**Background**

We supply machine builders who make assembly lines for engines, gearboxes and electric motors. They press bearings, bushes and pins, and want an electric servo press actuator to bolt into their own stations. It must follow a programmed position and report its pressing force. Units often stand side by side.

We have turning, milling, grinding, sheet-metal, welding and printing shops. Outside suppliers cast, forge, mould, heat-treat, coat and build electronics.

**Goals**

- Press with 10 kN peak and 4.1 kN continuous, the latter at 120 mm/s.
- Stroke 200 mm; approach at 200 mm/s.
- Carry 20 kg of tooling in any attitude and hold it when power is off.
- Repeat a position within 0.02 mm.
- Report the pressing force up to 10 kN, with no cable to the moving end.
- Last 1.5 million pressings at 10 kN, each over 35 mm.
- Routine service on the machine must leave the force calibration undisturbed.
- Made cost of about €2,500 at 300 units a year.

**Constraints**

- Body at most 600 mm long behind the mounting face, 220 mm wide and 75 mm thick, the last set by the pitch of neighbouring units.
- Mass at most 16 kg.
- Press frame: 50 H7 bore and four M10 threads on a 100 x 45 mm rectangle.
- Tooling: 12 mm centring pin and four M6 screws on a 26 mm circle.
- Controller in a separate cabinet, fed with three-phase 200 to 230 V at 0.7 kVA. Its safe-stop input removes motor power.
- Indoor use at 5 to 40 °C, with dust and oil mist. Tooling has its own guides, so side load is small.

## Design

**What 10 kN asks of a 75 mm slot**

1. **Fold the motor beside the screw.** A motor in line would end at least 455 + 30 + 155.5 = 641 mm behind the mounting face, past the 600 mm limit. Folded, the body ends at 533 mm. Motor and screw lie in one plane, so the unit is 65 mm thick.

2. **Use a stock 60 mm motor and a 2:1 belt.** An 80 mm motor doesn't fit the 75 mm slot. With a 5 mm screw lead, one motor turn moves the ram 2.5 mm.
   - With 90% efficiency in the screw and 97% in the belt, 4.1 kN needs 4,100 x 0.0025 / (2π x 0.873) = 1.87 N m. The 600 W motor gives 1.91 N m.
   - 10 kN needs 4.56 N m against a 5.73 N m peak. A 1:1 belt would need 9.1 N m and fail.
   - 200 mm/s is 4,800 rpm; the motor allows 5,000.

   A hollow-shaft motor would save the belt, but the cost aim favours a stock one.

3. **Let life choose the ball screw.** The 20 x 5 screw has an eight-circuit nut rated at 27.6 kN. (27.6 / 10)³ gives 21 million turns, or 3 million pressings at seven turns each. The nut's flange is made to drawing, 52 mm round, to pass inside the 54 mm tube.

**Measuring force without a moving cable**

4. **Put the load cell behind the screw.** A cell at the tool would read the work more directly, but its cable would travel 200 mm. Here the screw's thrust bends a 3 mm web between a 38 mm hub and a 54 mm bore. The moment is 10,000 / (π x 38) x 8 / 2 = 335 N mm per mm, so the stress is 6 x 335 / 3² = 223 MPa; reckoned as a ring plate, it is 210. The 0.5 mm fillets raise the 223 about 1.6 times, to some 360 MPa, pulsating. Quenched and tempered 42CrMo4 (900 MPa, 380 reversed) carries that: 180 / 380 + 180 / 900 = 0.67, under 1. The price is that guide friction is part of the reading.

5. **Give thrust only one way out.** Two matched 7302 B bearings in tandem pass the press force to the hub. A third, behind the hub, floats, and a disc spring preloads all three with 1 kN. A single front bearing, at about 13 kN catalogue rating and 0.57 x 11 = 6.3 kN equivalent load, would reach at most (13 / 6.3)³ / 7 = 1.3 million pressings, and renewing it means a new force calibration. Two are rated at about 1.62 x 13 = 21 kN and reach (21 / 6.3)³ / 7 = 5.3 million, for 13 mm more length and a little more drag. The belt's pull goes mainly into a needle bearing in the motor plate. The screw can slide through its needles, so no thrust bypasses the web.

**Stopping the ram from turning**

6. **Key the ram in its bush.** At 10 kN the nut turns the ram with 10,000 x 0.005 / (2π x 0.9) = 8.8 N m. A bronze key runs in an 8 mm groove. About 2.9 x 22 mm of flank at 17 mm radius bears 8 MPa. A ball spline would have less play but costs more. The ram is ground 42CrMo4; bush and key are bronze, so the cheap pieces wear.

7. **Press on a shoulder, pull on pins.** The ram's end bears on a 3 mm web in the nut carrier, whose shear is 10,000 / (π x 36 x 3) = 29 MPa. Two hardened 5 mm pins take torque and pull. Freeing a stuck tool with 10 kN puts 10,000 / (2 x 19.6) = 255 MPa of shear in them.

**Keeping belt pull off the motor**

8. **Carry the small pulley at both ends.** At 10 kN the 25 mm AT5 belt transmits 4.56 / 0.0143 = 318 N. Set to about 275 N a run, it pulls the pulley with 550 N, and the motor's shaft may carry only 245 N. A stub in the pulley runs in a 608 bearing beyond the teeth. By levers the motor keeps 550 x 20.5 / 59.5 = 190 N. One slide holds this bearing and centres on the motor's pilot, so both move together when the belt is tensioned.

**One body from flange to cell**

9. **Machine the housing from one hollow bar.** The 64 / 54 mm tube has 927 mm² of section, about 870 at the home switch's window, where 10 kN gives 12 MPa. Blocks at its ends hold the M8 threads. A casting would need a pattern and the same bores, which 300 a year don't repay. The front flange is separate, so it can close the wiper's seat.

10. **Stop softly, but only at homing speed.** A 6 mm rubber buffer stands 3 mm beyond each end of the stroke. The controller's limits must stop a fast ram.

**Leads, air and grease**

11. **Lay the leads in open channels.** Load-cell and home-switch leads run down one side and across the belt cover's back, under two strips, to the amplifier. Both unplug beneath the side strip. Power, resolver and signal cables plug in at the unit, the power cable also feeding the brake. Two tie mounts hold them.

12. **Breathe through a filter.** A wiper with a tongue fills the ram's groove. The tube breathes through a plug, whose port also reaches the nut's grease hole with the ram 113 mm out. A nipple in the key greases bush and groove.

**How the pieces are made**

- Turned, then milled: housing (C45, bore honed), ram (groove flanks ground), nut carrier and bush.
- Turned: bearing seats, spacers, collar, stop ring, stub, pulley cap and acetal tip support.
- Milled from bar or plate: flange, key, load cell, motor plate and slide; belt cover, amplifier box and sensor housing in 6061.
- Laser-cut: two 5052 strips; buffers, wiper and window seal from NBR sheet.
- Bought: motor with brake and resolver, ball screw, bearings, belt, pulleys, disc spring, shim, gauges, switch, connectors and fasteners. The amplifier board goes to a board maker.

No made piece needs a mould or die, which serves the cost aim.

**Assembly and service**

1. Press the bush, with its buffer, into the housing.
2. Ream and pin ram and carrier together. Fit the tip support, then bolt carrier to nut.
3. Stack collar, both front bearings in their seat, spacer, gauged cell, spring seat, spring, shim and rear bearing. Tighten the lock nut.
4. Slide this into the housing from the rear; fit key, wiper and flange.
5. Bolt on the motor plate with its needle bearing.
6. Fit slide, motor, belt and large pulley; tension the belt, then tighten the motor screws.
7. Close the cover, fit switch and electronics, lay the leads, grease and calibrate.

To reach the belt, first rest a hanging tool on a block, as the motor's brake holds it only through the belt. Then remove the side strip, part two plugs and undo four cover screws. The load cell's bolts stay tight.

**Check against the brief**

- 10 kN peak: met by motor torque, 4.56 of 5.73 N m.
- 4.1 kN continuous at 120 mm/s: to be tested. Only 2% lies between 1.87 and 1.91 N m, and the friction of guide, seals and the second front bearing must fit in it. Reckon it from catalogue drag before release; if it doesn't fit, the motor needs a higher rated torque.
- Stroke 200 mm: met, with 206 mm between the buffers. Approach at 200 mm/s: met at 4,800 rpm, 4% below the motor's limit.
- Tooling 20 kg: missed, as the hold hangs on the belt. With the ram upright, tooling and about 3 kg of ram need 226 x 0.0025 / 2π = 0.09 N m; the brake holds 1.9 N m while the belt is whole. With the ram level, the tooling's own guides must carry its weight; how far the extended ram sags without them is to be tested. The brake sits on the motor, so a broken belt could let a hanging tool sink onto hands below it. Before release, a second spring-applied brake must be added that keeps the screw itself from turning, against 226 x 0.005 / 2π = 0.18 N m, at every safe stop, yet leaves it free to slide for the load cell's sake. Nothing senses a belt that breaks during a run, so the station's guard must keep hands out until the safe stop; the brake's size, its seat and lead, and the tool's drop before it grips, have to be worked out and tested. The model doesn't have this brake yet.
- Repeat within 0.02 mm: to be tested. At 10 kN the tube alone stretches about 0.017 mm, and with the ram fully out the screw, about 17 mm thick at its thread's root, shortens by about 10,000 x 211 / (210,000 x 227) = 0.04 mm. The controller must allow for both, and for heat: 10 °C more lengthens those 211 mm of screw by 0.024 mm.
- Force signal, no moving cable: met in layout; accuracy to be tested.
- 1.5 million pressings: met for nut and front bearings by catalogue ratings, and for the load cell's web by its fatigue sum; wear of key, bush, guide bands and belt is to be tested. The nut reaches 3 million, and the two front bearings, which also carry the spring's 1 kN, reach 5.3 million.
- Service without recalibration: met for grease. For the belt it is met in layout, as the cell stays bolted; whether a new belt tension shifts the reading is to be tested.
- Length 533 of 600, width 194 of 220 over flange and amplifier box, thickness 65 of 75 mm: met. That leaves 600 - 533 = 67 mm of length for the screw's brake.
- Mass: met at an estimated 14.8 kg as drawn; to be reckoned again with the screw's brake, for which 1.2 kg is left.
- Frame and tool interfaces: met, with a 49.97 h7 spigot for the 50 H7 bore, four 11 mm holes on 100 x 45 mm, a 12 H7 bore and four M6 threads on a 26 mm circle.
- Separate controller with safe stop: met in layout; it cuts the motor and drops the brake. Stopping distance to be tested.
- Supply 0.7 kVA: to be tested. The shaft takes 4,100 x 0.12 / 0.873 = 564 W, which leaves little for losses: efficiency times power factor must reach 564 / 700 = 0.81. Work it out from motor and controller data; if it falls short, a controller with power-factor correction or a more efficient motor is needed.
- Dust, oil mist and temperature: to be tested. Belt cover and amplifier box close without gaskets as drawn; if mist gets in, they need them.
- €2,500: not costed; shop times and suppliers' prices have yet to be added up. Stock motor and pulleys, and no tooling, serve it.

One more trade-off: a pull above about 1.1 kN flattens the disc spring, and the screw moves forward 0.4 mm. This unit is made to push; whether any job pulls harder must be asked of the buyer.

design.py (build123d, millimetres) builds the pieces and their assembly, and ends with product, the parts list, where each made piece names the folder of its shop programs. Its other words: bodies: what moves as one, the first standing still; joins: how the copies of a body hold; joints: a tree, each at 0 in the pose drawn; stops: copies that meet at the end of a range; couples: gears, screws, belts and cables; cables: drawn only; order: each copy with the way it comes from, and how far; show: about six seconds of the product at work; stands: false if it is held, hung or bolted down; mounted: what a wall, door or bench holds; in_place: wound, tied or threaded where it sits; carries: the load of its use; yearly: how many are made in a year; spec: the ratings, loads, sizes and flows of such a product; drives: what moves each axis; tools: tool points with their payload; unit: two parts of one bought reducer or screw; tolerances: datums, sizes and fits that matter, by piece. Part 1 of 3:

FILE: design.py
"""Electric servo press unit, 10 kN, 200 mm stroke: folded motor, toothed belt, ball screw, keyed ram and load cell.

The product's x runs from the mounting face to the rear, y to the motor, z up. Pieces on the ram's axis are
built with Z to the rear, X to the motor and Y up; pieces on a side have Z outward and X to the rear.
"""

import math

from build123d import *


# Threads, holes and edges
PITCH = {2: 0.4, 2.5: 0.45, 3: 0.5, 4: 0.7, 5: 0.8, 6: 1, 8: 1.25}
TAP_DRILL = {2: 1.6, 2.5: 2.05, 3: 2.5, 4: 3.3, 5: 4.2, 6: 5, 8: 6.8}
CLEAR = {2: 2.4, 2.5: 2.7, 3: 3.4, 4: 4.5, 5: 5.5, 8: 9, 10: 11}
CAP_HEAD = {3: (5.5, 2.5), 4: (7, 3), 5: (8.5, 4), 8: (13, 6)}  # ISO 4762: head, key
SUNK_HEAD = {2: (4.48, 1.3), 5: (11.2, 3)}  # ISO 10642: head, key
POINT = 140  # carbide drills
LEAD_IN = 0.5
SLIP, EASY = 0.03, 0.08  # come off a spigot; the easy fit is at the housing's two ends

# Stroke
STROKE = 200
RAM_OUT = 12
OVERTRAVEL = 3  # to each buffer; the controller's stroke limits slow the ram before it

# Section of the blocks
THICK = 65
BLOCK_W = 75
BLOCK_R = 10
AXIS_Z = THICK / 2
BOLTS = [(x, y) for x in (-26, 26) for y in (-23.5, 23.5)]  # M8, at both ends of the housing
BOLT_SINK_D = 14
BOLT_TAP = 14
DOWEL_D, DOWEL_L, DOWEL_DEPTH = 4, 10, 5.5
DOWEL_X, PIN_PRESS, PIN_PLAY = 33.3, 0.02, 0.1  # each pin is pressed into one piece and free in the other

# Front flange
FLANGE_W, FLANGE_T, FLANGE_CORNER = 120, 17, 3
MOUNT_HOLES = [(x, y) for x in (-50, 50) for y in (-22.5, 22.5)]  # for M10
PILOT_D, PILOT_L = 50, 4  # h7, into the press frame
FLANGE_BORE = 40
FLANGE_SPIGOT_L = 5.5
FLANGE_SINK = 8.5
WIPER_D, WIPER_T, WIPER_GRIP = 48, 3, 0.15  # cut to the ram's section, with a tongue that fills the groove
WIPER_SEAT_D, WIPER_SEAT = 50, 2  # the flange squeezes it against the bush by a sixth

# Housing
HOUSING_X, HOUSING_L = FLANGE_T, 412
NOSE_L, REAR_L = 55, 24
CORNER_D, TUBE_D, CONE = 88, 64, 4.5
BORE_D = 54
BUSH_D, BUSH_SEAT_L = 56, 58
REGISTER_D, REGISTER_DEPTH, REGISTER_L = 58, 3, 2.5  # centres the load cell
FLAT_R, FLAT_FROM = 31, 255  # the flat under the plug and the sensor housing
PLUG_X, PLUG_M, PLUG_PITCH = 264, 10, 1
PLUG_THREAD_L = 3.5  # cut down to clear the carrier; it bears no load
BREATHER_D, BREATHER_VENT_D, BREATHER_VENT_Z = 5, 2.5, 3.7  # the tube breathes only through the filter in the plug
TIE_X = (130, 250)
TIE_FLAT_R, TIE_FLAT_L = 31.5, 14
TIE_L, TIE_W, TIE_H, TIE_BASE = 12.5, 9.5, 11.5, 2.5

# Guide key
KEY_X, KEY_L, KEY_W, KEY_T, KEY_CORNER = 42.5, 40, 34, 5, 3.5
KEY_SEAT_R = BLOCK_W / 2 - KEY_T
KEY_ROOM, KEY_POCKET_R, KEY_SLOT_W = 0.2, 4.2, 8.05  # the key lines up on the ram's groove before its screws are tightened
KEY_SCREWS = [(x, y) for x in (-15, 15) for y in (-10, 10)]
TONGUE_L, TONGUE_W, TONGUE_H, TONGUE_PLAY, TONGUE_LEAD = 30, 8, 17.3, 0.05, 0.4  # 8 MPa on its flank at 10 kN
TONGUE_X = 2  # off the plate's middle, so that the key goes in one way only
NIPPLE_UP, NIPPLE_THREAD_L = 10, 5.5
GREASE_CUP_D, GREASE_CUP, GREASE_WAY = 6, 3.5, 4  # from the nipple to the bush's front groove, which feeds the key

# Guide bush and buffers
BUSH_L, BUSH_PRESS = 52, 0.07  # pressing closes the bore by half of this
BUSH_X = HOUSING_X + BUSH_SEAT_L - BUSH_L
WINDOW_ROOM = 0.5
BUSH_GROOVE_Z, BUSH_GROOVE_W, BUSH_GROOVE_D = (KEY_X - BUSH_X - 1.5, 42), 3, 40
BUFFER_T, BUFFER_SINK, BUFFER_PLAY = 6, 2, 0.4
FRONT_BUFFER_D, FRONT_BUFFER_BORE = 50, 40
REAR_BUFFER_D, REAR_BUFFER_BORE = 35, 24.4

# Ram
RAM_D, RAM_PLAY, RAM_NOSE = 38, 0.07, 25  # nose: what stands out when it is retracted
RAM_X = -RAM_NOSE - RAM_OUT
RAM_L, RAM_CHAMFER = 328, 1
RAM_BORE, RAM_BORE_DEPTH = 25, 260
GROOVE_FROM, GROOVE_R, GROOVE_FILLET = 33, 15, 0.5  # the key's groove, open to the rear; key and wiper never reach its round end
RAM_VENT_Z, RAM_VENT_D = 300, 2  # the bore breathes into the groove
TOOL_PILOT_D, TOOL_PILOT_DEPTH = 12, 8  # H7
TOOL_PCD, TOOL_M, TOOL_TAP = 26, 6, 12

# Nut carrier
CARRIER_D, CARRIER_L, CARRIER_SOCKET_L, CARRIER_WEB_L, CARRIER_WEB_BORE = 53, 90, 21, 3, 30
CARRIER_SOCKET_D = RAM_D - RAM_PLAY + 0.02
CARRIER_X = RAM_X + RAM_L - CARRIER_SOCKET_L
BAND_Z, BAND_W, BAND_SEAT_D, BAND_ROOM = (4, 63), 9.7, 51, 0.15
RAM_PIN_D, RAM_PIN_L, RAM_PIN_DEPTH = 5, 10, 3.7  # the ram presses on the web; two hardened pins take torque and pull
RAM_PIN_Z, RAM_PIN_TURNS = BAND_Z[0] + BAND_W / 2, (90, 270)  # under the front band, which shuts them in
MAGNET_Z, MAGNET_D, MAGNET_T, MAGNET_SINK = 45, 6, 3, 3.4
BYPASS_Y, BYPASS_W, BYPASS_R, BYPASS_L = 8, 4, 22, 76  # two slots let the air pass under the wear bands
NUT_TAP = 11.5

# Ball screw 20 x 5. The nut has the DIN 69051 body with eight circuits, and a flange made to drawing to pass in the tube;
# its 27.6 kN last 21 million turns at the peak force, or 3 million pressings of 35 mm
SCREW_D, SCREW_LEAD, SCREW_L = 20, 5, 295
NUT_D, NUT_L, NUT_FLANGE_D, NUT_FLANGE_T, NUT_PCD = 36, 65, 52, 10, 44
NUT_X = CARRIER_X + CARRIER_L
NUT_SCREWS = [(NUT_PCD / 2 * math.cos(math.radians(a)), NUT_PCD / 2 * math.sin(math.radians(a))) for a in range(30, 360, 60)]
JOURNAL_D, JOURNAL_THREAD_L, DRIVE_D = 15, 8.5, 12
DRIVE_KEY_W, DRIVE_KEY_SHAFT, DRIVE_KEY_HUB, PARALLEL_KEY_L = 4, 2.5, 1.8, 20  # DIN 6885
TIP_D, TIP_L = 12, 14
SUPPORT_D, SUPPORT_L, SUPPORT_PLAY, SUPPORT_VENT_D, SUPPORT_VENT_R = 24.7, 9.8, 0.1, 2.5, 9.3
CLIP_T, CLIP_GROOVE_D, CLIP_GROOVE_W, CLIP_Z = 1, 11.5, 1.1, 10  # DIN 471

# Load cell
CELL_X, CELL_T = HOUSING_X + HOUSING_L, 26
HUB_D, HUB_L, HUB_BORE, WEB_T, WEB_FILLET = 38, 10, 24, 3, 0.5  # 210 MPa at 10 kN, in quenched and tempered bar
WEB_Z = (HUB_L - WEB_T) / 2
PIN_D, PIN_L, PIN_R = 3, 14, 15.5  # keeps both seats from turning
CELL_SLOT_Z, CELL_SLOT_L = 11.8, 10  # the gauges' lead is potted in this slot

# Bearings and what is stacked on the journal
# Two front thrust bearings in tandem take the press force. They and the needle bearing centre the screw;
# the rear one floats in its seat and only passes on the spring's preload.
THRUST_D, THRUST_W = 42, 13  # 7302 B
TANDEM_W = 2 * THRUST_W  # one alone would last 1.3 million pressings, two last 5.3 million
RADIAL_D, RADIAL_RACE_D, RADIAL_W = 24, 16, 14  # NA 4901: the screw slides through its needles, so no thrust goes round the load cell
RADIAL_FIT_D = RADIAL_D - 0.02  # N6
SEAT_D, SEAT_BASE, SEAT_BORE, SEAT_SPIGOT_L, SEAT_MOUTH = 50, 6, 20, 3, 3
SEAT_L = SEAT_BASE + TANDEM_W + SEAT_MOUTH
SEAT_FIT_D = THRUST_D - 0.02  # N7
SEAT_RELIEF_D, SEAT_RELIEF = 35, 1
SEAT_PIN_D, SEAT_PIN_DEPTH = 3.2, 3.5  # blind, so the pin can't walk into the bearing
SPRING_D, SPRING_BORE, SPRING_T = 40, 20.4, 1  # DIN 2093 C, 2.3 high when free
SPRING_H = 1.4  # as fitted: 1000 N, and within a tenth of that from 1.1 to 1.6
SHIM_BORE, SHIM_T = 28, 2  # DIN 988, as wide as the spring, whose guide it shares
SPRING_SEAT_D, SPRING_SEAT_BASE, SPRING_SEAT_L, SPRING_SEAT_NECK_D, SPRING_SEAT_NECK = 47, 2.6, 13, HUB_D - 1, 1
SPRING_GUIDE_D, SPRING_GUIDE_H, FLOAT_D = 40.6, 2.5, THRUST_D + 0.3  # the guide centres spring and shim while the spring is still free
SPRING_GUIDE_LEAD = (FLOAT_D - SPRING_GUIDE_D) / 2  # its lead-in leaves no ledge to catch on
STOP_BORE, STOP_PRESS, STOP_SPIGOT_L, STOP_RIM_T, STOP_T = 22, 0.05, 2.5, 1.5, 3  # the stop ring stands still, so the nut can't jam on its buffer
STOP_RELIEF_D, STOP_RELIEF = 28, 1  # room for the inner ring when a pull flattens the spring and the screw moves forward
COLLAR_D, COLLAR_L = 21, 4
SPACER_D, SPACER_PLAY = 19, 0.05
LOCK_NUT_D, LOCK_NUT_L = 25, 6.5
SHORT_SPACER_D, SHORT_SPACER_L = RADIAL_RACE_D - 0.2, 3  # it follows the race under the needle bearing's seal
STOP_X = CELL_X - SEAT_L
FRONT_BEARING_X = CELL_X - SEAT_BASE  # each at its outer ring's back
SPRING_X = CELL_X + HUB_L + SPRING_SEAT_BASE
REAR_BEARING_X = SPRING_X + SPRING_H + SHIM_T
LONG_SPACER_L = REAR_BEARING_X - FRONT_BEARING_X
SHOULDER_X = FRONT_BEARING_X - TANDEM_W - COLLAR_L
LOCK_NUT_X = REAR_BEARING_X + THRUST_W
RADIAL_X = LOCK_NUT_X + LOCK_NUT_L + 1
JOURNAL_L = RADIAL_X - SHOULDER_X

# Belt drive, AT5: 10 kN pull 320 N on eight teeth, which bear about 590 N at pressing speed
BELT_PITCH, BELT_TEETH, BELT_W = 5, 58, 25
BELT_BACK, BELT_LAND = 0.95, 0.55  # outside and inside the pitch line
BELT_TOOTH = [(1.25, 1.15), (1.79, 0)]
SCREW_TEETH, MOTOR_TEETH = 36, 18
MOTOR_Y = 76.14  # between the axes, as the belt's length sets it
TIP_UNDER, TOOTH_DEPTH, TOOTH_FLOOR, TOOTH_FLANK, TEETH_L = 0.61, 1.1, 2.7, 25, 27
TEETH_X = RADIAL_X + RADIAL_W + SHORT_SPACER_L
DRIVE_L = TEETH_X + TEETH_L - 1 - RADIAL_X
CAP_D, CAP_T = 28, 4
MOTOR_HUB_D, MOTOR_HUB_L, PULLEY_RIM_D, PULLEY_RIM_T = 26, 10, 32, 1.5
MOTOR_PULLEY_X, MOTOR_PULLEY_L = TEETH_X - PULLEY_RIM_T - MOTOR_HUB_L, MOTOR_HUB_L + TEETH_L + 2 * PULLEY_RIM_T
MOTOR_KEY_W, MOTOR_KEY_SHAFT, MOTOR_KEY_HUB, MOTOR_KEY_Z = 5, 3, 2.3, 18  # DIN 6885
MOTOR_LOCK_M, MOTOR_LOCK_L, MOTOR_LOCK_Z = 4, 5, 5

# A stub in the motor's pulley runs in an outboard bearing, which leaves under 200 N of the belt's pull to the motor
OUTBOARD_D, OUTBOARD_BORE, OUTBOARD_W = 22, 8, 7  # 608
STUB_JOURNAL_D = OUTBOARD_BORE + 0.01  # m5
STUB_X, STUB_SPIGOT_L, STUB_PRESS = MOTOR_PULLEY_X + MOTOR_PULLEY_L, 18, 0.04
STUB_COLLAR_D, STUB_COLLAR_T, STUB_SHOULDER_D, STUB_SHOULDER_Z = 17, 1.5, 11.5, 2

# Motor plate and slide
PLATE_X, PLATE_T, PLATE_STEP = CELL_X + CELL_T, 26, 8
CASE_END, CASE_CORNER = 107.5, 4
PLATE_RECESS, PLATE_SINK = 4.5, 9
NUT_ROOM_D, RADIAL_LIP_D = 28, 20
NUT_ROOM_DEPTH = RADIAL_X - PLATE_X
LIFT_X, LIFT_Y, LIFT_TAP, LIFT_SEAT_D, LIFT_SEAT = 468, 7.5, 13.5, 16, 0.3  # takes a DIN 580 eye bolt M8
TAKE_UP, DRAW_OUT = 2, 0.5  # the motor comes nearer to take the belt, and goes farther to tension it
SHIFT, SHIFT_X = TAKE_UP + DRAW_OUT, (DRAW_OUT - TAKE_UP) / 2
PULLEY_WAY_D = 34
SLIDE_T, SLIDE_W, SLIDE_ARM, SLIDE_FILLET, SLIDE_ROOM, SLIDE_DEPTH = 8, 44, 8, 4, 0.3, 9
SLIDE_X = PLATE_X + PLATE_T - SLIDE_DEPTH
BOSS_L, BOSS_R, PILOT_ROOM = 8.7, 8, 0.5  # the slide's boss passes through the plate, and its corners centre on the motor's pilot
BRIDGE_R, POST_R, POST_OFF = 14.5, 9, 26  # the post stands inside the belt's loop, so the belt goes on over the bridge
BRIDGE_Z, BRIDGE_T = STUB_X + STUB_COLLAR_T - SLIDE_X, OUTBOARD_W + 1
TENSION_SINK_D, TENSION_SINK = 7.5, 4.2

# Servo motor, 60 mm frame
MOTOR_X = PLATE_X + PLATE_STEP
MOTOR_W, MOTOR_FLAT, MOTOR_FLANGE_T = 60, 39, 5.5
MOTOR_PILOT_D, MOTOR_PILOT_L, MOTOR_PCD = 50, 3, 70
MOTOR_SHAFT_D, MOTOR_SHAFT_L = 14, 30
PILOT_SEAT_Z = MOTOR_X + MOTOR_PILOT_L + PILOT_ROOM - SLIDE_X
MOTOR_HOLES = [(x * MOTOR_PCD / 8 ** 0.5, y * MOTOR_PCD / 8 ** 0.5) for x in (-1, 1) for y in (-1, 1)]
STATOR_Z, BRAKE_CASE_Z, END_CAP_Z, MOTOR_END_Z = -12, -89, -134, -155.5  # where each section begins
CORE_Z, CORE_L, AIR_GAP_D = -81, 60, 31
BRAKE_Z, BRAKE_D, BRAKE_L, BRAKE_DISC_Z = -130, 46, 28, -109
RESOLVER_Z, RESOLVER_D, RESOLVER_L = -152, 37, 13
END_CAP_D, END_CAP_PAD = 56, 32
WINDING_LEAD_Z, BRAKE_LEAD_Z, RESOLVER_LEAD_Z = -85, -93, -146

# Belt cover
COVER_X, COVER_L, COVER_EDGE = PLATE_X + PLATE_T, 52, 1
CAVITY_SCREW_R, CAVITY_MOTOR_R, CAVITY_DEPTH = 30.5, 19, 41
COVER_SCREWS = [(-32, -13.5), (-32, 13.5), (MOTOR_Y, -27), (MOTOR_Y, 27)]
COVER_SINK_D, COVER_SINK, COVER_TAP = 7.5, 4.5, 9
COVER_DOWELS = [(40, -28.5), (40, 28.5)]
BACK_CHANNEL_DEPTH = 7  # the leads are laid across the back, shut off from the belt, under a strip of their own
BACK_SCREWS = [(y, up) for y in (-15, 90) for up in (-5, 5)]

# Cable duct
DUCT_X = CELL_X - REAR_L
DUCT_L = COVER_X + COVER_L - DUCT_X
DUCT_W, DUCT_T, DUCT_ROOM, DUCT_TAP = 16, 2, 0.25, 5
CHANNEL_W, CHANNEL_R = 5, 32.5
DUCT_SEAT_R = BLOCK_W / 2 - DUCT_T
BACK_X, BACK_L = COVER_X + COVER_L - DUCT_T, DUCT_SEAT_R + CASE_END
DUCT_SCREWS = [(415, 4.5), (415, -4.5), (491, -4.5), (527, -4.5)]
LEAD_D, LEAD_APART = 2, 1.1
BEND, LOOP_R = 3 * LEAD_D, 4.5
CHANNEL_Y = -(CHANNEL_R + DUCT_SEAT_R) / 2
GAUGE_LEAD_X, POTTING_T = CELL_X + WEB_Z + WEB_T + 2.1, 4
TERMINAL_R = 21.25
JOINT_X, JOINT_L, JOINT_W, JOINT_T = 469.5, 11, 7.5, 4  # both leads unplug under the strip, so the cover comes off with its wiring
JOINT_ROOM_L, JOINT_ROOM_W, JOINT_ROOM_R, JOINT_ROOM_DEPTH, JOINT_APART = 13.2, 8.4, 2.1, 7.7, 2.1

# Home switch and its housing
SENSOR_CASE_X, SENSOR_CASE_L, SENSOR_CASE_W, SENSOR_CASE_H = 284, 120.5, 15, 9
SENSOR_CASE_SCREWS = [(x, y) for x in (3.5, 106.5) for y in (-4, 4)]
RIB_PITCH, RIB_COUNT, RIB_FROM, RIB_CUTTER, RIB_DEPTH, RIB_H = 3.2, 36, 4, 3, 0.3, 8
SENSOR_ROOM_X, SENSOR_ROOM_L, SENSOR_ROOM_W, SENSOR_ROOM_H, SENSOR_WAY_W = 48, 76, 8, 6, 3
SENSOR_X = CARRIER_X + RAM_OUT + MAGNET_Z  # over the magnet when the ram is home
SENSOR_WINDOW_D = 10  # lets about 19 mT of the magnet's field through the wall
WINDOW_SEAT_D, WINDOW_SEAT = 12, 2.6  # a rubber disc shuts it, squeezed by the switch and its housing
SENSOR_L, SENSOR_W, SENSOR_H, SENSOR_TAB, SENSOR_TAB_T = 16, 6, 5, 11, 2.5

# Amplifier
BOX_X, BOX_L, BOX_W, BOX_H = 506, 54, 40, 26.5
BOX_DEPTH, BOX_ROOMS, BOX_ROOM_R = 23, ((48, 24), (37, 35)), 3.5
BOX_SCREWS = [(x, y) for x in (-22, 22) for y in (-16, 16)]
BOX_SINK_D, BOX_SINK, BOX_TAP = 6, 3.2, 7.5
SOCKET_H, SOCKET_M, SOCKET_PITCH, SOCKET_TAIL = 18, 8, 1, 7
BOARD_W, BOARD_T, BOARD_R = 33, 1.6, 2.5
BOARD_HOLES = [(x, y) for x in (-13, 13) for y in (-13, 13)]
STANDOFF_L, STANDOFF_TAP = 6, 7
BOARD_Y = CASE_END + STANDOFF_L
CONNECTORS = {"Signal": (5, -11.5, 0), "Bridge": (4, 8, -4.9), "Home": (3, 8, 4.9)}  # JST GH: poles, place
CONNECTOR_H = 7.3

UP = (Align.CENTER, Align.CENTER, Align.MIN)
DOWN = (Align.CENTER, Align.CENTER, Align.MAX)


def front(z):
    return Plane(origin=(0, 0, z), x_dir=(1, 0, 0), z_dir=(0, 0, -1))


def back(z):
    return Plane.XY.offset(z)


def key_side(r):
    return Plane(origin=(-r, 0, 0), x_dir=(0, 0, 1), z_dir=(-1, 0, 0))


def motor_side(r):
    return Plane(origin=(r, 0, 0), x_dir=(0, 0, 1), z_dir=(1, 0, 0))


def round_side(r, turn):
    return Rot(0, 0, turn) * motor_side(r).location


def half_section(points):
    """A turned section through (diameter, z) points."""
    with BuildSketch(Plane.XZ) as section:
        Polygon(*[(d / 2, z) for d, z in points], align=None)
    return section.sketch


def cutter(points):
    with BuildPart() as room:
        revolve(half_section(points), Axis.Z)
    return room.part


def point_of(d):
    return d / 2 / math.tan(math.radians(POINT / 2))


def bored(d, depth, lead=0):
    """A flat-bottomed or through hole, down from z = 0."""
    mouth = [(d + 2 * lead, 0), (d, -lead)] if lead else [(d, 0)]
    return cutter([(0, 0), *mouth, (d, -depth), (0, -depth)])


def drilled(d, depth):
    return cutter([(0, 0), (d, 0), (d, -depth), (0, -depth - point_of(d))])


def drill_depth(m, depth):
    return depth + 2 * PITCH[m]


def tapped(m, depth):
    core, deep = TAP_DRILL[m], drill_depth(m, depth)
    return cutter([(0, 0), (m, 0), (m, -depth), (core, -depth), (core, -deep), (0, -deep - point_of(core))])


def reamed(d, depth):
    core, deep = round(d - 0.2, 1), depth + 0.6
    return cutter([(0, 0), (d + 0.6, 0), (d, -0.3), (d, -depth), (core, -depth), (core, -deep), (0, -deep - point_of(core))])


def countersunk(m, depth):
    head = SUNK_HEAD[m][0]
    return cutter([(0, 0), (head, 0), (CLEAR[m], (CLEAR[m] - head) / 2), (CLEAR[m], -depth), (0, -depth)])


def duct_groove(length, channel_l):
    """The strip's seat and the channel under it, along Z from 0."""
    with BuildPart() as groove:
        with BuildSketch(key_side(DUCT_SEAT_R)):
            Rectangle(length, DUCT_W + 2 * DUCT_ROOM, align=(Align.MIN, Align.CENTER))
        extrude(amount=DUCT_T)
        with BuildSketch(key_side(CHANNEL_R)):
            Rectangle(channel_l, CHANNEL_W, align=(Align.MIN, Align.CENTER))
        extrude(amount=DUCT_SEAT_R - CHANNEL_R)
    return groove.part


def block_outline():
    with BuildSketch() as outline:
        RectangleRounded(BLOCK_W, THICK, BLOCK_R)
    return outline.sketch


def case_outline():
    with BuildSketch() as outline:
        with Locations((-BLOCK_W / 2, 0)):
            Rectangle(CASE_END + BLOCK_W / 2, THICK, align=(Align.MIN, Align.CENTER))
        chamfer(outline.vertices().group_by(Axis.X)[-1], CASE_CORNER)
        fillet(outline.vertices().group_by(Axis.X)[0], BLOCK_R)
    return outline.sketch


def flange_outline():
    with BuildSketch() as outline:
        Rectangle(FLANGE_W, THICK)
        chamfer(outline.vertices(), FLANGE_CORNER)
    return outline.sketch


def make_front_flange():
    with BuildPart() as flange:
        extrude(flange_outline(), FLANGE_T)
        Cylinder((PILOT_D - SLIP) / 2, PILOT_L, align=DOWN)
        with Locations(back(FLANGE_T)):
            Cylinder((BUSH_D - EASY) / 2, FLANGE_SPIGOT_L, align=UP)
        ends = flange.edges().filter_by(GeomType.CIRCLE).sort_by(Axis.Z)
        chamfer([ends[0], ends[-1]], LEAD_IN)
        Hole(FLANGE_BORE / 2)
        with Locations(front(-PILOT_L)):
            add(bored(FLANGE_BORE, PILOT_L, LEAD_IN), mode=Mode.SUBTRACT)
        with Locations(back(FLANGE_T + FLANGE_SPIGOT_L)):
            add(bored(WIPER_SEAT_D, WIPER_SEAT, LEAD_IN), mode=Mode.SUBTRACT)
        with Locations(*MOUNT_HOLES):
            Hole(CLEAR[10] / 2)
        with Locations(front(0)), Locations(*BOLTS):
            add(bored(BOLT_SINK_D, FLANGE_SINK), mode=Mode.SUBTRACT)
            Hole(CLEAR[8] / 2)
    return flange.part


def make_housing():
    rear, cone_d = HOUSING_L - REAR_L, TUBE_D + 2 * CONE
    outside = [(CORNER_D - 2 * LEAD_IN, 0), (CORNER_D, LEAD_IN), (CORNER_D, NOSE_L - LEAD_IN), (CORNER_D - 2 * LEAD_IN, NOSE_L), (cone_d, NOSE_L), (TUBE_D, NOSE_L + CONE),
               (TUBE_D, rear - CONE), (cone_d, rear), (CORNER_D - 2 * LEAD_IN, rear), (CORNER_D, rear + LEAD_IN), (CORNER_D, HOUSING_L - LEAD_IN), (CORNER_D - 2 * LEAD_IN, HOUSING_L)]
    floor = HOUSING_L - REGISTER_DEPTH
    inside = [(REGISTER_D + 2 * LEAD_IN, HOUSING_L), (REGISTER_D, HOUSING_L - LEAD_IN), (REGISTER_D, floor), (BORE_D + 2, floor), (BORE_D, floor - 2),
              (BORE_D, BUSH_SEAT_L), (BUSH_D, BUSH_SEAT_L), (BUSH_D, LEAD_IN), (BUSH_D + 2 * LEAD_IN, 0)]
    key_z, sensor_z = KEY_X - HOUSING_X, SENSOR_X - HOUSING_X
    with BuildPart() as housing:
        revolve(half_section(outside + inside), Axis.Z)
        Box(BLOCK_W, THICK, HOUSING_L, align=UP, mode=Mode.INTERSECT)
        with Locations(front(0), back(HOUSING_L)), Locations(*BOLTS):
            add(tapped(8, BOLT_TAP), mode=Mode.SUBTRACT)
        with Locations((DOWEL_X, 0, HOUSING_L)):
            add(reamed(DOWEL_D + PIN_PLAY, DOWEL_DEPTH), mode=Mode.SUBTRACT)
        # the key's pocket, slot and screws
        with BuildSketch(key_side(KEY_SEAT_R)), Locations((key_z, 0)):
            RectangleRounded(KEY_L + 2 * KEY_ROOM, KEY_W + 2 * KEY_ROOM, KEY_POCKET_R)
        extrude(amount=BLOCK_W / 2 - KEY_SEAT_R, mode=Mode.SUBTRACT)
        with BuildSketch(key_side(KEY_SEAT_R)), Locations((key_z + TONGUE_X, 0)):
            SlotOverall(TONGUE_L + 2 * KEY_ROOM, KEY_SLOT_W)
        extrude(amount=-KEY_SEAT_R / 2, mode=Mode.SUBTRACT)
        with Locations(key_side(KEY_SEAT_R)), Locations(*[(key_z + x, y) for x, y in KEY_SCREWS]):
            add(bored(3, KEY_SEAT_R / 2), mode=Mode.SUBTRACT)
        with Locations(key_side(KEY_SEAT_R)), Locations((key_z, NIPPLE_UP)):
            add(bored(GREASE_CUP_D, KEY_SEAT_R / 2), mode=Mode.SUBTRACT)
        # the flat with the grease port, the home switch's window and their screws
        with BuildSketch(key_side(FLAT_R)), Locations((FLAT_FROM - HOUSING_X, 0)):
            Rectangle(DUCT_X - FLAT_FROM, THICK, align=(Align.MIN, Align.CENTER))
        extrude(amount=BLOCK_W / 2 - FLAT_R, mode=Mode.SUBTRACT)
        with Locations(key_side(FLAT_R)):
            with Locations((PLUG_X - HOUSING_X, 0)):
                add(bored(PLUG_M, FLAT_R / 2), mode=Mode.SUBTRACT)
            with Locations((sensor_z, 0)):
                add(bored(SENSOR_WINDOW_D, FLAT_R / 2), mode=Mode.SUBTRACT)
                add(bored(WINDOW_SEAT_D, WINDOW_SEAT), mode=Mode.SUBTRACT)
            with Locations((sensor_z - SENSOR_TAB, 0), *[(SENSOR_CASE_X - HOUSING_X + x, y) for x, y in SENSOR_CASE_SCREWS]):
                add(bored(2, FLAT_R / 2), mode=Mode.SUBTRACT)
        with Locations(back(rear)):
            add(duct_groove(REAR_L, REAR_L), mode=Mode.SUBTRACT)
        with Locations(key_side(DUCT_SEAT_R)), Locations(*[(x - HOUSING_X, y) for x, y in DUCT_SCREWS if x < CELL_X]):
            add(tapped(2, DUCT_TAP), mode=Mode.SUBTRACT)
        # seats of the tie mounts
        with Locations(motor_side(TIE_FLAT_R)), Locations(*[(x - HOUSING_X, 0) for x in TIE_X]):
            Box(TIE_FLAT_L, TUBE_D / 2, TUBE_D / 2 - TIE_FLAT_R + 1, align=UP, mode=Mode.SUBTRACT)
            add(bored(3, TIE_FLAT_R / 2), mode=Mode.SUBTRACT)
    return housing.part


def make_guide_bush():
    d, c = BUSH_D + BUSH_PRESS, LEAD_IN
    with BuildPart() as bush:
        revolve(half_section([(RAM_D + 2 * c, 0), (d - 2 * c, 0), (d, c), (d, BUSH_L - 1), (d - 0.6, BUSH_L), (FRONT_BUFFER_D, BUSH_L), (FRONT_BUFFER_D, BUSH_L - BUFFER_SINK),
                              (RAM_D + 2 * c, BUSH_L - BUFFER_SINK), (RAM_D, BUSH_L - BUFFER_SINK - c), (RAM_D, c)]), Axis.Z)
        with Locations(*[back(z) for z in BUSH_GROOVE_Z]):  # grease grooves
            Cylinder(BUSH_GROOVE_D / 2, BUSH_GROOVE_W, align=UP, mode=Mode.SUBTRACT)
        with BuildSketch(key_side(d / 2)), Locations((KEY_X + TONGUE_X - BUSH_X, 0)):
            SlotOverall(TONGUE_L + 2 * WINDOW_ROOM, TONGUE_W + 2 * WINDOW_ROOM)
        extrude(amount=-d / 2, mode=Mode.SUBTRACT)
        with Locations(key_side(d / 2)), Locations((KEY_X - BUSH_X, NIPPLE_UP)):
            add(bored(GREASE_CUP_D, GREASE_CUP), mode=Mode.SUBTRACT)
            add(bored(GREASE_WAY, d / 2), mode=Mode.SUBTRACT)
    return bush.part


def make_guide_key():
    with BuildPart() as key:
        with BuildSketch() as plate:
            Rectangle(KEY_L, KEY_W)
            chamfer(plate.vertices(), KEY_CORNER)
        extrude(amount=KEY_T)
        chamfer(key.edges().group_by(Axis.Z)[-1], LEAD_IN)
        with BuildSketch(), Locations((TONGUE_X, 0)):
            SlotOverall(TONGUE_L - TONGUE_PLAY, TONGUE_W - TONGUE_PLAY)
        extrude(amount=-TONGUE_H)
        chamfer(key.edges().group_by(Axis.Z)[0], TONGUE_LEAD)
        with Locations(*KEY_SCREWS):
            Hole(CLEAR[3] / 2)
        with Locations((0, NIPPLE_UP)):
            Hole(5 / 2)
    return key.part


def make_ram():
    d = RAM_D - RAM_PLAY
    with BuildPart() as groove:
        with BuildSketch(key_side(GROOVE_R)), Locations((GROOVE_FROM + RAM_L / 2, 0)):
            SlotOverall(RAM_L, TONGUE_W)
        extrude(amount=RAM_D / 2)
        fillet(groove.edges().group_by(Axis.X)[-1], GROOVE_FILLET)
    with BuildPart() as ram:
        revolve(half_section([(0, 0), (d - 2 * RAM_CHAMFER, 0), (d, RAM_CHAMFER), (d, RAM_L - LEAD_IN), (d - 2 * LEAD_IN, RAM_L), (0, RAM_L)]), Axis.Z)
        with Locations(back(RAM_L)):
            add(drilled(RAM_BORE, RAM_BORE_DEPTH), mode=Mode.SUBTRACT)
            add(bored(RAM_BORE, 1, LEAD_IN), mode=Mode.SUBTRACT)
        with Locations(front(0)):  # the tool's face
            add(reamed(TOOL_PILOT_D, TOOL_PILOT_DEPTH), mode=Mode.SUBTRACT)
            with PolarLocations(TOOL_PCD / 2, 4, 45):
                add(tapped(TOOL_M, TOOL_TAP), mode=Mode.SUBTRACT)
        add(groove.part, mode=Mode.SUBTRACT)
        with Locations(key_side(GROOVE_R)), Locations((RAM_VENT_Z, 0)):
            add(bored(RAM_VENT_D, GROOVE_R), mode=Mode.SUBTRACT)
        with Locations(*[round_side(RAM_D / 2, turn) for turn in RAM_PIN_TURNS]), Locations((RAM_L - CARRIER_SOCKET_L + RAM_PIN_Z, 0)):
            add(reamed(RAM_PIN_D - PIN_PRESS, RAM_PIN_DEPTH), mode=Mode.SUBTRACT)
    return ram.part


def make_nut_carrier():
    c, web = LEAD_IN, CARRIER_SOCKET_L + CARRIER_WEB_L
    with BuildPart() as carrier:
        revolve(half_section([(CARRIER_SOCKET_D + 2 * c, 0), (CARRIER_D - 2 * c, 0), (CARRIER_D, c), (CARRIER_D, CARRIER_L - c), (CARRIER_D - 2 * c, CARRIER_L), (NUT_D + 2 * c, CARRIER_L), (NUT_D, CARRIER_L - c),
                              (NUT_D, web), (CARRIER_WEB_BORE, web), (CARRIER_WEB_BORE, CARRIER_SOCKET_L), (CARRIER_SOCKET_D, CARRIER_SOCKET_L), (CARRIER_SOCKET_D, c)]), Axis.Z)
        with BuildSketch(*[back(z - BAND_ROOM) for z in BAND_Z]):
            Circle(CARRIER_D / 2)
            Circle(BAND_SEAT_D / 2, mode=Mode.SUBTRACT)
        extrude(amount=BAND_W + 2 * BAND_ROOM, mode=Mode.SUBTRACT)
        with BuildSketch(key_side(BYPASS_R)), Locations((0, -BYPASS_Y), (0, BYPASS_Y)):
            SlotOverall(2 * BYPASS_L, BYPASS_W)
        extrude(amount=CARRIER_D / 2 - BYPASS_R, mode=Mode.SUBTRACT)
        with Locations(back(CARRIER_L)), Locations(*NUT_SCREWS):
            add(tapped(4, NUT_TAP), mode=Mode.SUBTRACT)
        with Locations(*[round_side(BAND_SEAT_D / 2, turn) for turn in RAM_PIN_TURNS]), Locations((RAM_PIN_Z, 0)):
            add(reamed(RAM_PIN_D - PIN_PRESS, RAM_PIN_L), mode=Mode.SUBTRACT)
        with Locations(key_side(CARRIER_D / 2)), Locations((MAGNET_Z, 0)):
            add(bored(MAGNET_D + 0.1, MAGNET_SINK), mode=Mode.SUBTRACT)
    return carrier.part


def ring(outside, inside, length, lead=0):
    with BuildPart() as plain:
        with BuildSketch():
            Circle(outside / 2)
            Circle(inside / 2, mode=Mode.SUBTRACT)
        extrude(amount=length)
        if lead:
            chamfer(plain.edges().filter_by(GeomType.CIRCLE), lead)
    return plain.part


def make_tip_support():
    with BuildPart() as support:
        add(ring(SUPPORT_D, TIP_D + SUPPORT_PLAY, SUPPORT_L, LEAD_IN))
        with PolarLocations(SUPPORT_VENT_R, 2):  # the ram's bore breathes through these
            Hole(SUPPORT_VENT_D / 2)
    return support.part


def make_front_buffer():
    return ring(FRONT_BUFFER_D - BUFFER_PLAY, FRONT_BUFFER_BORE, BUFFER_T)


def make_rear_buffer():
    return ring(REAR_BUFFER_D, REAR_BUFFER_BORE, BUFFER_T)


def wiper_opening():
    """The ram's section, a little smaller all round."""
    with BuildSketch() as opening:
        Circle(RAM_D / 2 - WIPER_GRIP)
        with Locations((WIPER_GRIP - GROOVE_R, 0)):
            RectangleRounded(RAM_D / 2, TONGUE_W + 2 * WIPER_GRIP, GROOVE_FILLET + WIPER_GRIP, align=(Align.MAX, Align.CENTER), mode=Mode.SUBTRACT)
    return opening.sketch


def make_wiper():
    with BuildPart() as wiper:
        with BuildSketch():
            Circle(WIPER_D / 2)
            add(wiper_opening(), mode=Mode.SUBTRACT)
        extrude(amount=WIPER_T)
    return wiper.part


def make_window_seal():
    with BuildPart() as seal:
        Cylinder(WINDOW_SEAT_D / 2 - 0.2, WIPER_T, align=UP)
    return seal.part


def make_stop_ring():
    c, spigot, nose = 0.3, SEAT_FIT_D + STOP_PRESS, REAR_BUFFER_BORE - BUFFER_PLAY
    with BuildPart() as stop:
        revolve(half_section([(STOP_BORE, -STOP_SPIGOT_L), (spigot - 2 * c, -STOP_SPIGOT_L), (spigot, c - STOP_SPIGOT_L), (spigot, 0), (SEAT_D, 0), (SEAT_D, STOP_RIM_T), (REAR_BUFFER_D, STOP_RIM_T),
                              (REAR_BUFFER_D, STOP_T), (nose, STOP_T), (nose, STOP_T + BUFFER_SINK), (STOP_BORE, STOP_T + BUFFER_SINK)]), Axis.Z)
        with Locations(front(-STOP_SPIGOT_L)):
            add(bored(STOP_RELIEF_D, STOP_RELIEF), mode=Mode.SUBTRACT)
    return stop.part


def make_thrust_collar():
    return ring(COLLAR_D, JOURNAL_D + SPACER_PLAY, COLLAR_L, 0.3)


def make_long_spacer():
    return ring(SPACER_D, JOURNAL_D + SPACER_PLAY, LONG_SPACER_L, 0.3)


def make_short_spacer():
    return ring(SHORT_SPACER_D, DRIVE_D + SPACER_PLAY, SHORT_SPACER_L, 0.3)


def seat_spigot():
    """From a seat's bore round the spigot that centres it in the load cell's hub."""
    spigot = HUB_BORE - SLIP
    return [(SEAT_BORE, -SEAT_SPIGOT_L), (spigot - 2 * LEAD_IN, -SEAT_SPIGOT_L), (spigot, LEAD_IN - SEAT_SPIGOT_L), (spigot, 0)]


def make_bearing_seat():
    c, top = LEAD_IN, SEAT_L
    with BuildPart() as seat:
        revolve(half_section([*seat_spigot(), (SEAT_D - 2 * c, 0), (SEAT_D, c), (SEAT_D, top - c), (SEAT_D - 2 * c, top),
                              (SEAT_FIT_D + 2 * c, top), (SEAT_FIT_D, top - c), (SEAT_FIT_D, SEAT_BASE), (SEAT_RELIEF_D, SEAT_BASE), (SEAT_RELIEF_D, SEAT_BASE - SEAT_RELIEF), (SEAT_BORE, SEAT_BASE - SEAT_RELIEF)]), Axis.Z)
        with Locations(front(0)), Locations((PIN_R, 0)):
            add(drilled(SEAT_PIN_D, SEAT_PIN_DEPTH), mode=Mode.SUBTRACT)
    return seat.part


def make_spring_seat():
    c, top, step = LEAD_IN, SPRING_SEAT_L, SPRING_SEAT_BASE + SPRING_GUIDE_H
    with BuildPart() as seat:
        revolve(half_section([*seat_spigot(), (SPRING_SEAT_NECK_D, 0), (SPRING_SEAT_NECK_D, SPRING_SEAT_NECK), (SPRING_SEAT_D - 2 * c, SPRING_SEAT_NECK), (SPRING_SEAT_D, SPRING_SEAT_NECK + c), (SPRING_SEAT_D, top - c), (SPRING_SEAT_D - 2 * c, top),
                              (FLOAT_D + 2 * c, top), (FLOAT_D, top - c), (FLOAT_D, step + SPRING_GUIDE_LEAD), (SPRING_GUIDE_D, step), (SPRING_GUIDE_D, SPRING_SEAT_BASE), (SEAT_BORE, SPRING_SEAT_BASE)]), Axis.Z)
        with Locations((PIN_R, 0)):  # the spring covers the pin
            Hole(SEAT_PIN_D / 2)
    return seat.part


def make_load_cell():
    """A hub on a thin web in a frame: the screw's thrust bends the web, and the gauges read it."""
    with BuildPart() as cell:
        extrude(block_outline(), CELL_T)
        chamfer(cell.edges().group_by(Axis.Z)[0] + cell.edges().group_by(Axis.Z)[-1], LEAD_IN)
        Cylinder((REGISTER_D - EASY) / 2, REGISTER_L, align=DOWN)
        Cylinder((REGISTER_D - SLIP) / 2, CELL_T + REGISTER_L, align=UP)
        ends = cell.edges().filter_by(GeomType.CIRCLE).sort_by(Axis.Z)
        chamfer([ends[0], ends[-1]], LEAD_IN)
        with Locations(back(WEB_Z)):
            Cylinder(BORE_D / 2, CELL_T, align=DOWN, mode=Mode.SUBTRACT)
        with Locations(back(WEB_Z + WEB_T)):
            Cylinder(BORE_D / 2, CELL_T, align=UP, mode=Mode.SUBTRACT)
        Cylinder(HUB_D / 2, HUB_L, align=UP)
        fillet(cell.edges().filter_by(GeomType.CIRCLE).filter_by_position(Axis.Z, WEB_Z - 0.1, WEB_Z + WEB_T + 0.1), WEB_FILLET)
        with Locations(front(0), back(HUB_L)):
            add(bored(HUB_BORE, HUB_L / 2, LEAD_IN), mode=Mode.SUBTRACT)
            with Locations((PIN_R, 0)):
                add(bored(PIN_D - PIN_PRESS, HUB_L / 2, 0.3), mode=Mode.SUBTRACT)
        with Locations(*BOLTS):
            Hole(CLEAR[8] / 2)
        with Locations(front(0), back(CELL_T)), Locations((DOWEL_X, 0)):
            add(reamed(DOWEL_D - PIN_PRESS, DOWEL_DEPTH), mode=Mode.SUBTRACT)
        add(duct_groove(CELL_T, CELL_T), mode=Mode.SUBTRACT)
        with BuildSketch(key_side(CHANNEL_R)), Locations((CELL_SLOT_Z, 0)):
            SlotOverall(CELL_SLOT_L, CHANNEL_W)
        extrude(amount=BORE_D / 2 - 1 - CHANNEL_R, mode=Mode.SUBTRACT)
    return cell.part


def round_ends(left_r, right_r, length):
    """Two circles and their tangents: the left one about the origin, the right one `length` along X."""
    lean = math.asin((left_r - right_r) / length)
    a = (left_r * math.sin(lean), left_r * math.cos(lean))
    b = (length + right_r * math.sin(lean), right_r * math.cos(lean))
    with BuildSketch() as outline:
        with BuildLine():
            ThreePointArc(a, (-left_r, 0), (a[0], -a[1]))
            Line((a[0], -a[1]), (b[0], -b[1]))
            ThreePointArc((b[0], -b[1]), (length + right_r, 0), b)
            Line(b, a)
        make_face()
    return outline.sketch


def post_outline():
    return Pos(-POST_OFF, 0) * round_ends(POST_R, BRIDGE_R, POST_OFF)


def on_rim(vertex, middle, length, width):
    return abs(max(abs(vertex.X - middle) - length / 2, abs(vertex.Y) - width / 2)) < 0.01


def slide_outline():
    """A square with an arm to each of the motor's screws, and a foot under the post."""
    with BuildSketch() as outline:
        Rectangle(SLIDE_W, SLIDE_W)
        for turn in (45, -45):
            SlotCenterToCenter(MOTOR_PCD, SLIDE_ARM, rotation=turn)
        add(post_outline())
        fillet(outline.vertices().filter_by(lambda v: on_rim(v, 0, SLIDE_W, SLIDE_W)), SLIDE_FILLET)
    return outline.sketch


def slide_pocket():
    """The slide's outline with room all round, drawn out by its travel."""
    width, arm = SLIDE_W + 2 * SLIDE_ROOM, SLIDE_ARM / 2 + SLIDE_ROOM
    with BuildSketch() as pocket:
        with Locations((SHIFT_X, 0)):
            Rectangle(width + SHIFT, width)
        for x, y in MOTOR_HOLES:
            with BuildLine():
                Polyline((DRAW_OUT, 0), (x + DRAW_OUT, y), (x - TAKE_UP, y), (-TAKE_UP, 0), close=True)
            make_face()
            with Locations((x + SHIFT_X, y)):
                SlotCenterToCenter(SHIFT, 2 * arm)
        with Locations((DRAW_OUT, 0), (-TAKE_UP, 0)):
            for turn in (45, -45):
                Rectangle(MOTOR_PCD, 2 * arm, rotation=turn)
        with Locations((-POST_OFF - TAKE_UP, 0)):
            add(round_ends(POST_R + SLIDE_ROOM, BRIDGE_R + SLIDE_ROOM, POST_OFF))
        fillet(pocket.vertices().filter_by(lambda v: on_rim(v, SHIFT_X, width + SHIFT, width)), SLIDE_FILLET)
    return pocket.sketch


def make_motor_slide():
    """It carries the motor and the outboard bearing as one; the pilot's seat and the bearing's are bored in line."""
    with BuildPart() as slide:
        extrude(slide_outline(), SLIDE_T, dir=(0, 0, 1))
        extrude(post_outline(), BRIDGE_Z + BRIDGE_T, dir=(0, 0, 1))
        with BuildSketch():
            RectangleRounded(SLIDE_W, SLIDE_W, BOSS_R)
        extrude(amount=-BOSS_L)
        with Locations(front(-BOSS_L)):
            add(bored(MOTOR_PILOT_D, BOSS_L + PILOT_SEAT_Z, LEAD_IN), mode=Mode.SUBTRACT)
            add(bored(PULLEY_WAY_D, BOSS_L + BRIDGE_Z), mode=Mode.SUBTRACT)
        with Locations(front(BRIDGE_Z)):
            add(bored(OUTBOARD_D, BRIDGE_T, LEAD_IN), mode=Mode.SUBTRACT)
        with Locations(*MOTOR_HOLES):
            Hole(5 / 2)
        with Locations(motor_side(SLIDE_W / 2)), Locations((SLIDE_T / 2, 0)):
            add(bored(4, SLIDE_W / 2), mode=Mode.SUBTRACT)
    return slide.part


def make_motor_plate():
    slot_x = MOTOR_Y + SHIFT_X
    with BuildPart() as plate:
        extrude(block_outline(), PLATE_STEP)
        extrude(back(PLATE_STEP) * case_outline(), PLATE_T - PLATE_STEP)
        with Locations(front(0)):
            add(bored(REGISTER_D, REGISTER_DEPTH, LEAD_IN), mode=Mode.SUBTRACT)
            add(bored(BORE_D, PLATE_RECESS), mode=Mode.SUBTRACT)
            add(bored(NUT_ROOM_D, NUT_ROOM_DEPTH), mode=Mode.SUBTRACT)
            with Locations((DOWEL_X, 0)):
                add(reamed(DOWEL_D + PIN_PLAY, DOWEL_DEPTH), mode=Mode.SUBTRACT)
        with Locations(front(NUT_ROOM_DEPTH)):
            add(bored(RADIAL_FIT_D, RADIAL_W, LEAD_IN), mode=Mode.SUBTRACT)
        Hole(RADIAL_LIP_D / 2)
        with Locations(back(PLATE_T)):
            with Locations(*BOLTS):
                add(bored(BOLT_SINK_D, PLATE_SINK), mode=Mode.SUBTRACT)
                Hole(CLEAR[8] / 2)
            with Locations(*COVER_SCREWS):
                add(tapped(4, COVER_TAP), mode=Mode.SUBTRACT)
            with Locations(*COVER_DOWELS):
                add(reamed(DOWEL_D - PIN_PRESS, DOWEL_DEPTH), mode=Mode.SUBTRACT)
        # the motor's pilot, the slide's boss and the screws move in slots
        with BuildSketch(back(PLATE_STEP)), Locations((slot_x, 0)):
            SlotCenterToCenter(SHIFT + 2 * SLIDE_ROOM, MOTOR_PILOT_D + 0.1)
        extrude(amount=MOTOR_PILOT_L + PILOT_ROOM, mode=Mode.SUBTRACT)
        with BuildSketch(), Locations((slot_x, 0)):
            RectangleRounded(SLIDE_W + 2 * SLIDE_ROOM + SHIFT, SLIDE_W + 2 * SLIDE_ROOM, BOSS_R + SLIDE_ROOM)
            with Locations(*MOTOR_HOLES):
                SlotCenterToCenter(SHIFT, CLEAR[5])
        extrude(amount=PLATE_T, mode=Mode.SUBTRACT)
        extrude(Pos(MOTOR_Y, 0, PLATE_T - SLIDE_DEPTH) * slide_pocket(), SLIDE_DEPTH, dir=(0, 0, 1), mode=Mode.SUBTRACT)
        with Locations(motor_side(CASE_END)), Locations((PLATE_T - SLIDE_DEPTH + SLIDE_T / 2, 0)):
            add(bored(TENSION_SINK_D, TENSION_SINK), mode=Mode.SUBTRACT)
            add(bored(CLEAR[4], CASE_END - MOTOR_Y), mode=Mode.SUBTRACT)
        # for an eye bolt
        with Locations(Plane(origin=(LIFT_Y, THICK / 2, LIFT_X - PLATE_X), z_dir=(0, 1, 0))):
            add(bored(LIFT_SEAT_D, LIFT_SEAT), mode=Mode.SUBTRACT)
            add(tapped(8, LIFT_TAP), mode=Mode.SUBTRACT)
        add(duct_groove(PLATE_T, PLATE_T), mode=Mode.SUBTRACT)
        with BuildSketch(key_side(DUCT_SEAT_R)), Locations((JOINT_X - PLATE_X, 0)):  # for the leads' plugs
            RectangleRounded(JOINT_ROOM_L, JOINT_ROOM_W, JOINT_ROOM_R)
        extrude(amount=-JOINT_ROOM_DEPTH, mode=Mode.SUBTRACT)
    return plate.part


def cavity_outline():
    return round_ends(CAVITY_SCREW_R, CAVITY_MOTOR_R, MOTOR_Y)


def make_belt_cover():
    wall_screw, back_screw = [(x - COVER_X, y) for x, y in DUCT_SCREWS if x > COVER_X]
    with BuildPart() as cover:
        extrude(case_outline(), COVER_L)
        chamfer(cover.edges().group_by(Axis.Z)[-1], COVER_EDGE)
        chamfer(cover.edges().group_by(Axis.Z)[0], LEAD_IN)
        extrude(cavity_outline(), CAVITY_DEPTH, dir=(0, 0, 1), mode=Mode.SUBTRACT)
        with Locations(back(COVER_L)), Locations(*COVER_SCREWS):
            add(bored(COVER_SINK_D, COVER_SINK), mode=Mode.SUBTRACT)
            Hole(CLEAR[4] / 2)
        with Locations(front(0)), Locations(*COVER_DOWELS):
            add(reamed(DOWEL_D + PIN_PLAY, DOWEL_DEPTH), mode=Mode.SUBTRACT)
        # the duct along the side and across the back, and its screws
        add(duct_groove(COVER_L, COVER_L), mode=Mode.SUBTRACT)
        with Locations(back(COVER_L - DUCT_T)):
            with Locations((-BLOCK_W / 2, 0)):
                Box(BLOCK_W / 2 + CASE_END, DUCT_W + 2 * DUCT_ROOM, DUCT_T, align=(Align.MIN, Align.CENTER, Align.MIN), mode=Mode.SUBTRACT)
                Box(BLOCK_W / 2 + CASE_END, CHANNEL_W, BACK_CHANNEL_DEPTH, align=(Align.MIN, Align.CENTER, Align.MAX), mode=Mode.SUBTRACT)
            with Locations(*BACK_SCREWS):
                add(tapped(2, DUCT_TAP), mode=Mode.SUBTRACT)
        with Locations(key_side(DUCT_SEAT_R)):
            with Locations(wall_screw):
                add(bored(2, DUCT_SEAT_R), mode=Mode.SUBTRACT)
            with Locations(back_screw):
                add(tapped(2, DUCT_TAP), mode=Mode.SUBTRACT)
        with Locations(motor_side(CASE_END)), Locations((BOX_X - COVER_X, 0)):
            with Locations(*BOX_SCREWS):
                add(tapped(3, BOX_TAP), mode=Mode.SUBTRACT)
            with Locations(*BOARD_HOLES):
                add(tapped(2.5, STANDOFF_TAP), mode=Mode.SUBTRACT)
    return cover.part

def make_pulley_stub():
    c, spigot, end = 0.3, MOTOR_SHAFT_D + STUB_PRESS, STUB_SHOULDER_Z + OUTBOARD_W
    with BuildPart() as stub:
        revolve(half_section([(0, -STUB_SPIGOT_L), (spigot - 0.6, -STUB_SPIGOT_L), (spigot, 1 - STUB_SPIGOT_L), (spigot, 0), (STUB_COLLAR_D, 0), (STUB_COLLAR_D, STUB_COLLAR_T), (STUB_SHOULDER_D, STUB_COLLAR_T),
                              (STUB_SHOULDER_D, STUB_SHOULDER_Z), (STUB_JOURNAL_D, STUB_SHOULDER_Z), (STUB_JOURNAL_D, end - c), (STUB_JOURNAL_D - 2 * c, end), (0, end)]), Axis.Z)
    return stub.part


def make_pulley_cap():
    with BuildPart() as cap:
        Cylinder(CAP_D / 2, CAP_T, align=UP)
        chamfer(cap.edges().filter_by(GeomType.CIRCLE), LEAD_IN)
        with Locations(back(CAP_T)):
            add(countersunk(5, CAP_T), mode=Mode.SUBTRACT)
    return cap.part


def box_room():
    with BuildSketch() as room:
        for length, width in BOX_ROOMS:
            Rectangle(length, width)
        fillet(room.vertices().filter_by(lambda v: abs(v.X) > BOX_ROOMS[1][0] / 2 + 1 or abs(v.Y) > BOX_ROOMS[0][1] / 2 + 1), BOX_ROOM_R)
    return room.sketch


def make_amplifier_box():
    with BuildPart() as box:
        Box(BOX_L, BOX_W, BOX_H, align=UP)
        chamfer(box.edges().filter_by(Axis.Z), LEAD_IN)
        chamfer(box.edges().group_by(Axis.Z)[-1], LEAD_IN)
        extrude(box_room(), BOX_DEPTH, dir=(0, 0, 1), mode=Mode.SUBTRACT)
        with Locations(back(BOX_H)), Locations(*BOX_SCREWS):
            add(bored(BOX_SINK_D, BOX_SINK), mode=Mode.SUBTRACT)
            Hole(CLEAR[3] / 2)
        with Locations(key_side(BOX_L / 2)), Locations((SOCKET_H, 0)):
            add(bored(SOCKET_M, BOX_L / 2), mode=Mode.SUBTRACT)
    return box.part


def make_amplifier_board():
    with BuildPart() as board:
        with BuildSketch():
            RectangleRounded(BOARD_W, BOARD_W, BOARD_R)
            with Locations(*BOARD_HOLES):
                Circle(CLEAR[2.5] / 2, mode=Mode.SUBTRACT)
        extrude(amount=BOARD_T)
    return board.part


def rib_centres():
    y = (SENSOR_CASE_W + RIB_CUTTER) / 2 - RIB_DEPTH
    return [(RIB_FROM + k * RIB_PITCH, side * y) for side in (-1, 1) for k in range(RIB_COUNT)]


def make_sensor_housing():
    with BuildPart() as case:
        with BuildSketch():
            Rectangle(SENSOR_CASE_L, SENSOR_CASE_W, align=(Align.MIN, Align.CENTER))
        extrude(amount=SENSOR_CASE_H)
        with Locations(*rib_centres()):
            Cylinder(RIB_CUTTER / 2, RIB_H, align=UP, mode=Mode.SUBTRACT)
        with BuildSketch():
            with Locations((SENSOR_ROOM_X, 0)):
                SlotOverall(SENSOR_ROOM_L, SENSOR_ROOM_W)
            with Locations((SENSOR_CASE_L, 0)):
                Rectangle(SENSOR_CASE_L - SENSOR_ROOM_X, SENSOR_WAY_W, align=(Align.MAX, Align.CENTER))
        extrude(amount=SENSOR_ROOM_H, mode=Mode.SUBTRACT)
        with Locations(back(SENSOR_CASE_H)), Locations(*SENSOR_CASE_SCREWS):
            add(countersunk(2, SENSOR_CASE_H), mode=Mode.SUBTRACT)
    return case.part


def make_duct_strip():
    with BuildPart() as strip:
        Box(DUCT_L, DUCT_W, DUCT_T, align=(Align.MIN, Align.CENTER, Align.MIN))
        with Locations(back(DUCT_T)), Locations(*[(x - DUCT_X, y) for x, y in DUCT_SCREWS]):
            add(countersunk(2, DUCT_T), mode=Mode.SUBTRACT)
    return strip.part


def make_back_strip():
    with BuildPart() as strip:
        with Locations((-DUCT_SEAT_R, 0)):
            Box(BACK_L, DUCT_W, DUCT_T, align=(Align.MIN, Align.CENTER, Align.MIN))
        with Locations(back(DUCT_T)), Locations(*BACK_SCREWS):
            add(countersunk(2, DUCT_T), mode=Mode.SUBTRACT)
    return strip.part


# The servo motor, bought whole, from the middle of its mounting face; its inner parts are plain solids


def motor_section(width):
    with BuildSketch() as section:
        Rectangle(width, MOTOR_FLAT)
        Rectangle(MOTOR_FLAT, width)
        fillet(section.vertices().filter_by(lambda v: max(abs(v.X), abs(v.Y)) < width / 2 - 1), 4)
        fillet(section.vertices().filter_by(lambda v: max(abs(v.X), abs(v.Y)) > width / 2 - 1), 1)
    return section.sketch


def make_motor_shield():
    with BuildPart() as shield:
        Box(MOTOR_W, MOTOR_W, MOTOR_FLANGE_T, align=DOWN)
        chamfer(shield.edges().filter_by(Axis.Z), 1.5)
        extrude(back(STATOR_Z) * motor_section(MOTOR_W), -STATOR_Z - MOTOR_FLANGE_T)
        Cylinder((MOTOR_PILOT_D - SLIP) / 2, MOTOR_PILOT_L, align=UP)
        chamfer(shield.edges().group_by(Axis.Z)[-1], LEAD_IN)
        with Locations(*MOTOR_HOLES):
            Hole(CLEAR[5] / 2)
        Hole(9)
        with Locations(front(STATOR_Z)):
            add(bored(35, 11), mode=Mode.SUBTRACT)
    return shield.part


def make_motor_stator():
    with BuildPart() as stator:
        extrude(back(BRAKE_CASE_Z) * motor_section(MOTOR_W), STATOR_Z - BRAKE_CASE_Z)
        Hole(AIR_GAP_D / 2)
        with PolarLocations(20.5, 12):  # slots
            Hole(3.5)
        with Locations(front(CORE_Z), back(CORE_Z + CORE_L)):
            Cylinder(26, 10, align=UP, mode=Mode.SUBTRACT)
        with Locations(motor_side(MOTOR_W / 2)), Locations((WINDING_LEAD_Z, 0)):
            add(bored(5, 6), mode=Mode.SUBTRACT)
    return stator.part


def make_motor_winding():
    with BuildPart() as winding:
        with Locations(front(CORE_Z), back(CORE_Z + CORE_L)):
            add(ring(49, 33, 7))
        with Locations(back(CORE_Z)), PolarLocations(20.5, 12):
            Cylinder(3.4, CORE_L, align=UP)
    return winding.part
